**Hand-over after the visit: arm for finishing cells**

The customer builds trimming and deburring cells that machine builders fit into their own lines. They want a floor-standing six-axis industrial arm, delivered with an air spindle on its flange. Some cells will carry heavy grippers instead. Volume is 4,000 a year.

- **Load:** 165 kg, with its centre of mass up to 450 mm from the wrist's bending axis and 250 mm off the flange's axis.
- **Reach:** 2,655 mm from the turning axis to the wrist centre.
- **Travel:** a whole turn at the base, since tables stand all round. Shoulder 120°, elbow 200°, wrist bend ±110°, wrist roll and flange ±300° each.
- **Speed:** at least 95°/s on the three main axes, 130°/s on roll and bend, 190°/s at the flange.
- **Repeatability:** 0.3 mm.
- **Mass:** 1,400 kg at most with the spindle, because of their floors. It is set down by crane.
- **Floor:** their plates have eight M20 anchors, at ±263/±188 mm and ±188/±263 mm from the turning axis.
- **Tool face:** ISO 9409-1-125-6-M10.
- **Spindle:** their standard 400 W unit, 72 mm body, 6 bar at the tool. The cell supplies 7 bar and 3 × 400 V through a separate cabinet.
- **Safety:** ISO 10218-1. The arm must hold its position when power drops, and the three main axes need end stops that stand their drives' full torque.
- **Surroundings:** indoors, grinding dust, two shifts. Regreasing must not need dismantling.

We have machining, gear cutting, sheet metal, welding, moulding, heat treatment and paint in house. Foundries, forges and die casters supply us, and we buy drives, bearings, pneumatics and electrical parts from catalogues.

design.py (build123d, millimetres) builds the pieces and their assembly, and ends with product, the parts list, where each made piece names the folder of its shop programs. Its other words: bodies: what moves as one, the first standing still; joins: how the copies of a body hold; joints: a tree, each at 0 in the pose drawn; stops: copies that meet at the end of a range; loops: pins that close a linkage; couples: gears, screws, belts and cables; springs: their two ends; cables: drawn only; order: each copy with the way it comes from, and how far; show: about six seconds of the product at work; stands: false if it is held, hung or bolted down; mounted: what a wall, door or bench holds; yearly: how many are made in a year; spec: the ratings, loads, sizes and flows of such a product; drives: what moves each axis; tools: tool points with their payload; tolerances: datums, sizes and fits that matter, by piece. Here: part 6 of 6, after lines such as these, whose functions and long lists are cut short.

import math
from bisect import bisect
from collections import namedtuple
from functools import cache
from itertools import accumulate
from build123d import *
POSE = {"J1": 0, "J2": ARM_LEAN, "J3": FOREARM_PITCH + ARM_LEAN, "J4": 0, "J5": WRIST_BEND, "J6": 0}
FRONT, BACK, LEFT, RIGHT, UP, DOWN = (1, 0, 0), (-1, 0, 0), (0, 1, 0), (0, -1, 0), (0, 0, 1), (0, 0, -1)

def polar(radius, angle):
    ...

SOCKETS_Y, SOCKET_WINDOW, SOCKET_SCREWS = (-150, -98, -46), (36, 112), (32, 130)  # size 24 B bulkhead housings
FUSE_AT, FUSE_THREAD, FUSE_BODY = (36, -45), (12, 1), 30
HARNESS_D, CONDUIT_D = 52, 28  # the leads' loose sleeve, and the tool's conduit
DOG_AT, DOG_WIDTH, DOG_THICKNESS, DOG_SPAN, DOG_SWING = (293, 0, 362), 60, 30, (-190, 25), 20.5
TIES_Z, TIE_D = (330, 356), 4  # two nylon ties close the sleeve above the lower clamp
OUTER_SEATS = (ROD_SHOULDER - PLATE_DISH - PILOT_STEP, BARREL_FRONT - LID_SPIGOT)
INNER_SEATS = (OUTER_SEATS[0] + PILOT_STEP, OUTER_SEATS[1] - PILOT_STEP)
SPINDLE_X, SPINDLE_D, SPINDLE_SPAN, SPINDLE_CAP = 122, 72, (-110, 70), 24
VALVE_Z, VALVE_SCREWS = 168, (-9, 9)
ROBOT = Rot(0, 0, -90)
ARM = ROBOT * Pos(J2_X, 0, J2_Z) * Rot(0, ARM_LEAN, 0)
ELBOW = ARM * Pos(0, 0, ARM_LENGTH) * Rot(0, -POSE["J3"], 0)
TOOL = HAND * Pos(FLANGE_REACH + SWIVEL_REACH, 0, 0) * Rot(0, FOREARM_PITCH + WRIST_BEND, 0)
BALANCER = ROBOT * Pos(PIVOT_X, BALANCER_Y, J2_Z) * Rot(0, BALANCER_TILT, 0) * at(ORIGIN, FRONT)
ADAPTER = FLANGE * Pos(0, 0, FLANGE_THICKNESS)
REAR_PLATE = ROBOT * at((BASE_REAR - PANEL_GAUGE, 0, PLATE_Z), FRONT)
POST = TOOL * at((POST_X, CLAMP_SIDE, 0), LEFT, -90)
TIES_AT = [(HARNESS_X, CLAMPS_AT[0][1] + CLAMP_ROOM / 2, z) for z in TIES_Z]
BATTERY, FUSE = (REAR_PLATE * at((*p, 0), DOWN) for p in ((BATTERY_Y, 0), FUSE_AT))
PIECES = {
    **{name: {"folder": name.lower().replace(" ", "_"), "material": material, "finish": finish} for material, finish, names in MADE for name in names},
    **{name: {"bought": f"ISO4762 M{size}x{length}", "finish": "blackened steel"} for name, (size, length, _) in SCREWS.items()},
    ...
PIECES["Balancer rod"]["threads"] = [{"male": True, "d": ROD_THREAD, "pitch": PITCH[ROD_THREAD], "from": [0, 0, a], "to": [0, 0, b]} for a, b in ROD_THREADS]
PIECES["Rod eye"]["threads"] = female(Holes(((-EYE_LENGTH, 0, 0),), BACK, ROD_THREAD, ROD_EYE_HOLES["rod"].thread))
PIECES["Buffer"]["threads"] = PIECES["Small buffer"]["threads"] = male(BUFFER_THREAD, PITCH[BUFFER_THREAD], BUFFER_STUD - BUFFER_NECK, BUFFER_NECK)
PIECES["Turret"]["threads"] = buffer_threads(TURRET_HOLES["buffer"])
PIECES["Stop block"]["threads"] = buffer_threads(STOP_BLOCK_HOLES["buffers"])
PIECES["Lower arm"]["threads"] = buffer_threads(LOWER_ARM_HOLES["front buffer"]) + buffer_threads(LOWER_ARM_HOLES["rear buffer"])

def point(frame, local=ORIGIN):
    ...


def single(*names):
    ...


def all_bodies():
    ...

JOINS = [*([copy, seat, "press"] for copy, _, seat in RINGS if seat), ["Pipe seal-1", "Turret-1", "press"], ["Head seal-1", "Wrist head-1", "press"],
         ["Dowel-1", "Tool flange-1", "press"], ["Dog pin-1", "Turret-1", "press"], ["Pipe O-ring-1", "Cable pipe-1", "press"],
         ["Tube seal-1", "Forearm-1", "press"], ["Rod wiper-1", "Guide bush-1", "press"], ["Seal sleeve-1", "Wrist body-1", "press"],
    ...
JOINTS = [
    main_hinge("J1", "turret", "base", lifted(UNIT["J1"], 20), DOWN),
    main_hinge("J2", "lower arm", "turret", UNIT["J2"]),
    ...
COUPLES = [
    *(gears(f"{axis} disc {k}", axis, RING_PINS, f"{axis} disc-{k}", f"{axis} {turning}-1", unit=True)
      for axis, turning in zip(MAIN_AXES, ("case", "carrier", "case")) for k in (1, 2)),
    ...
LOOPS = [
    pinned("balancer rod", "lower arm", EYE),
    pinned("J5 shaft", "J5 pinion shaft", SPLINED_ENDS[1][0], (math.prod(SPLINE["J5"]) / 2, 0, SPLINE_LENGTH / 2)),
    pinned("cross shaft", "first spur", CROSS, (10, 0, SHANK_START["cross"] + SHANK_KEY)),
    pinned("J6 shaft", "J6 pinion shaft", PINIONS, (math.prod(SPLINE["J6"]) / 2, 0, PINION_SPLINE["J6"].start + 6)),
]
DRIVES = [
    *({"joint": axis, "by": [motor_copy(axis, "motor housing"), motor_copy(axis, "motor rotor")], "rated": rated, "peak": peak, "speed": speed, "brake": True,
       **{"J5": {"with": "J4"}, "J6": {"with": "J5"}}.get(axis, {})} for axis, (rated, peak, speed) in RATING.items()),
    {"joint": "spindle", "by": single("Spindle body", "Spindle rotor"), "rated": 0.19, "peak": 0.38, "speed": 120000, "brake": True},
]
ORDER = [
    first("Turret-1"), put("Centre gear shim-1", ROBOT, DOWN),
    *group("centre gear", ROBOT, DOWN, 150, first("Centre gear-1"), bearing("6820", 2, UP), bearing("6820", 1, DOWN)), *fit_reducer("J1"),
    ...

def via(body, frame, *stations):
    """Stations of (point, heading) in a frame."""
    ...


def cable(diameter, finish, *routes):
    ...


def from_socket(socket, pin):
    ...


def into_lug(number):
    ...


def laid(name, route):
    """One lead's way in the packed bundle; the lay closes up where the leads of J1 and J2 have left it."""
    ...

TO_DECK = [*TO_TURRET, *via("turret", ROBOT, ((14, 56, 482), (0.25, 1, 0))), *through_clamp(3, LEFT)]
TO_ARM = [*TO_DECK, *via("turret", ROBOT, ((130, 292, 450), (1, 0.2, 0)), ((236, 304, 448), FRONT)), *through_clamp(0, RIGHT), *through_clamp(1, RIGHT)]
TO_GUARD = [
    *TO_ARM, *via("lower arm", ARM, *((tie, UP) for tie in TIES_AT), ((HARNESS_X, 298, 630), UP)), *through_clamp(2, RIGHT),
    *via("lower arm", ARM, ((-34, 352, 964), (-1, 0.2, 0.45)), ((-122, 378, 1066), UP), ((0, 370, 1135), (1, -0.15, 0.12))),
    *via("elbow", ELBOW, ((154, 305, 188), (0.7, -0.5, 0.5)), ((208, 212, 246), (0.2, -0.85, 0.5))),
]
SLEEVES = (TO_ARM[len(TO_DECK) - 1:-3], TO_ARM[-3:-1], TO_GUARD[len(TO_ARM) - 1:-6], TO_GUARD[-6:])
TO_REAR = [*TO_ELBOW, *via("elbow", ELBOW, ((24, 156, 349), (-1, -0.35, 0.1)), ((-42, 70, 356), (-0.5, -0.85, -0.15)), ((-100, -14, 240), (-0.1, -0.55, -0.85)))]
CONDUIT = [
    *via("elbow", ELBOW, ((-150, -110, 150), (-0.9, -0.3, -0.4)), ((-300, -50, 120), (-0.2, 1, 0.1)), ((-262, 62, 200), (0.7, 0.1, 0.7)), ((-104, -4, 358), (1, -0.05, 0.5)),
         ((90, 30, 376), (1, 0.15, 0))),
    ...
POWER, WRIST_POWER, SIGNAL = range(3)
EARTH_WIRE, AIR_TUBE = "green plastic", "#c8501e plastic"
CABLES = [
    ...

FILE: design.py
    cable(6, AIR_TUBE, via("flange", POST, ((VALVE_Z + 4, 38, -18), (0, 0.6, -0.8))), via("flange", TOOL, ((SPINDLE_X, -10, SPINDLE_SPAN[1] + SPINDLE_CAP + 26), DOWN))),
    cable(2.5, "red plastic", via("base", BATTERY, ((-10, 20, -40), DOWN)), via("base", FUSE, ((2.5, 0, -FUSE_BODY), UP))),
    cable(2.5, "red plastic", via("base", FUSE, ((-2.5, 0, -FUSE_BODY), DOWN), ((-44, 16, -64), BACK)), via("base", REAR_PLATE, ((SOCKETS_Y[SIGNAL], -38, 0), DOWN))),
    cable(2.5, "black plastic", from_socket(SIGNAL, 5.9), via("base", REAR_PLATE, ((30, -64, 84), FRONT)), via("base", BATTERY, ((10, 20, -40), UP))),
    cable(5, EARTH_WIRE, from_socket(POWER, 6), via("base", REAR_PLATE, ((-70, 62, 70), (1, 0.3, 0)), ((-32, 52, 30), DOWN)), into_lug(0)),
    cable(5, EARTH_WIRE, from_socket(POWER, 5.6), laid("turret earth", TO_DECK), into_lug(1)),
    cable(5, EARTH_WIRE, from_socket(WRIST_POWER, 5.6), laid("arm earth", TO_ARM), into_lug(2)),
    cable(5, EARTH_WIRE, from_socket(WRIST_POWER, 5.2), laid("elbow earth", TO_REAR), via("elbow", ELBOW, ((-104, 14, 60), DOWN)), into_lug(3)),
    cable(5, EARTH_WIRE, from_socket(POWER, 0), via("base", ROBOT, ((-335, -78, 118), (1, 0.2, -0.1)), ((-190, -78, 120), FRONT)), into_lug(4)),
    *(cable(HARNESS_D, "#77787c fabric", length) for length in SLEEVES),
    cable(HARNESS_D + 18, "#77787c fabric", TO_GUARD[-4:]),  # wrap where it sweeps the elbow
    *(cable(TIE_D, "white plastic", via("lower arm", ARM * Pos(*tie), *(((*polar(HARNESS_D / 2, a), 0), (*polar(1, a + 90), 0)) for a in range(0, 361, 60)))) for tie in TIES_AT),
    cable(CONDUIT_D, "black plastic", CONDUIT),
]

TRIMMING = ((1.5, 40, 42, 32, 0, 10, 0), (1.4, 10, 52, 36, 0, 16, 0), (1.5, -25, 36, 30, 70, -35, -60), (1.5, -10, -20, 10, -40, 50, 45), (1, 0, 0, 0, 0, 0, 0))

product = {
    "name": "Six-axis industrial robot, 165 kg, with air spindle",
    "yearly": 4000,
    "pieces": PIECES,
    "bodies": all_bodies(),
    "joins": JOINS,
    "joints": JOINTS,
    "stops": [{"joint": "stop dog", "at": side * DOG_SWING, "between": single("Stop dog", "Turret")} for side in (1, -1)],
    "loops": LOOPS,
    "couples": COUPLES,
    "drives": DRIVES,
    "springs": [{"copy": copy, "from": ["balancer rod", point(BALANCER, (0, 0, rear))], "to": ["balancer", point(BALANCER, (0, 0, front))]}
                for copy, (rear, front) in zip(single("Outer spring", "Inner spring"), (OUTER_SEATS, INNER_SEATS))],
    "tools": [{"on": "Tool flange-1", "at": point(ADAPTER), "payload_kg": 165}],
    "cables": CABLES,
    "order": ORDER,
    "tolerances": {"together": [["Turret", "Stop block"], ["Wrist head", "Wrist yoke"]]},
    "show": [{"move": {**dict(zip(POSE, angles)), "spindle": 1440 * k}, "seconds": seconds} for k, (seconds, *angles) in enumerate(TRIMMING, 1)],
    "stands": False,
    "mounted": ["Base-1"],
    "spec": {
        "grams": 1177000,
        "mates": [["Tool flange-1", "PCD 125"]],
        "loads": [{"on": "Tool flange-1", "newtons": 1620, "way": list(DOWN), "at": point(ADAPTER)}],
    },
}
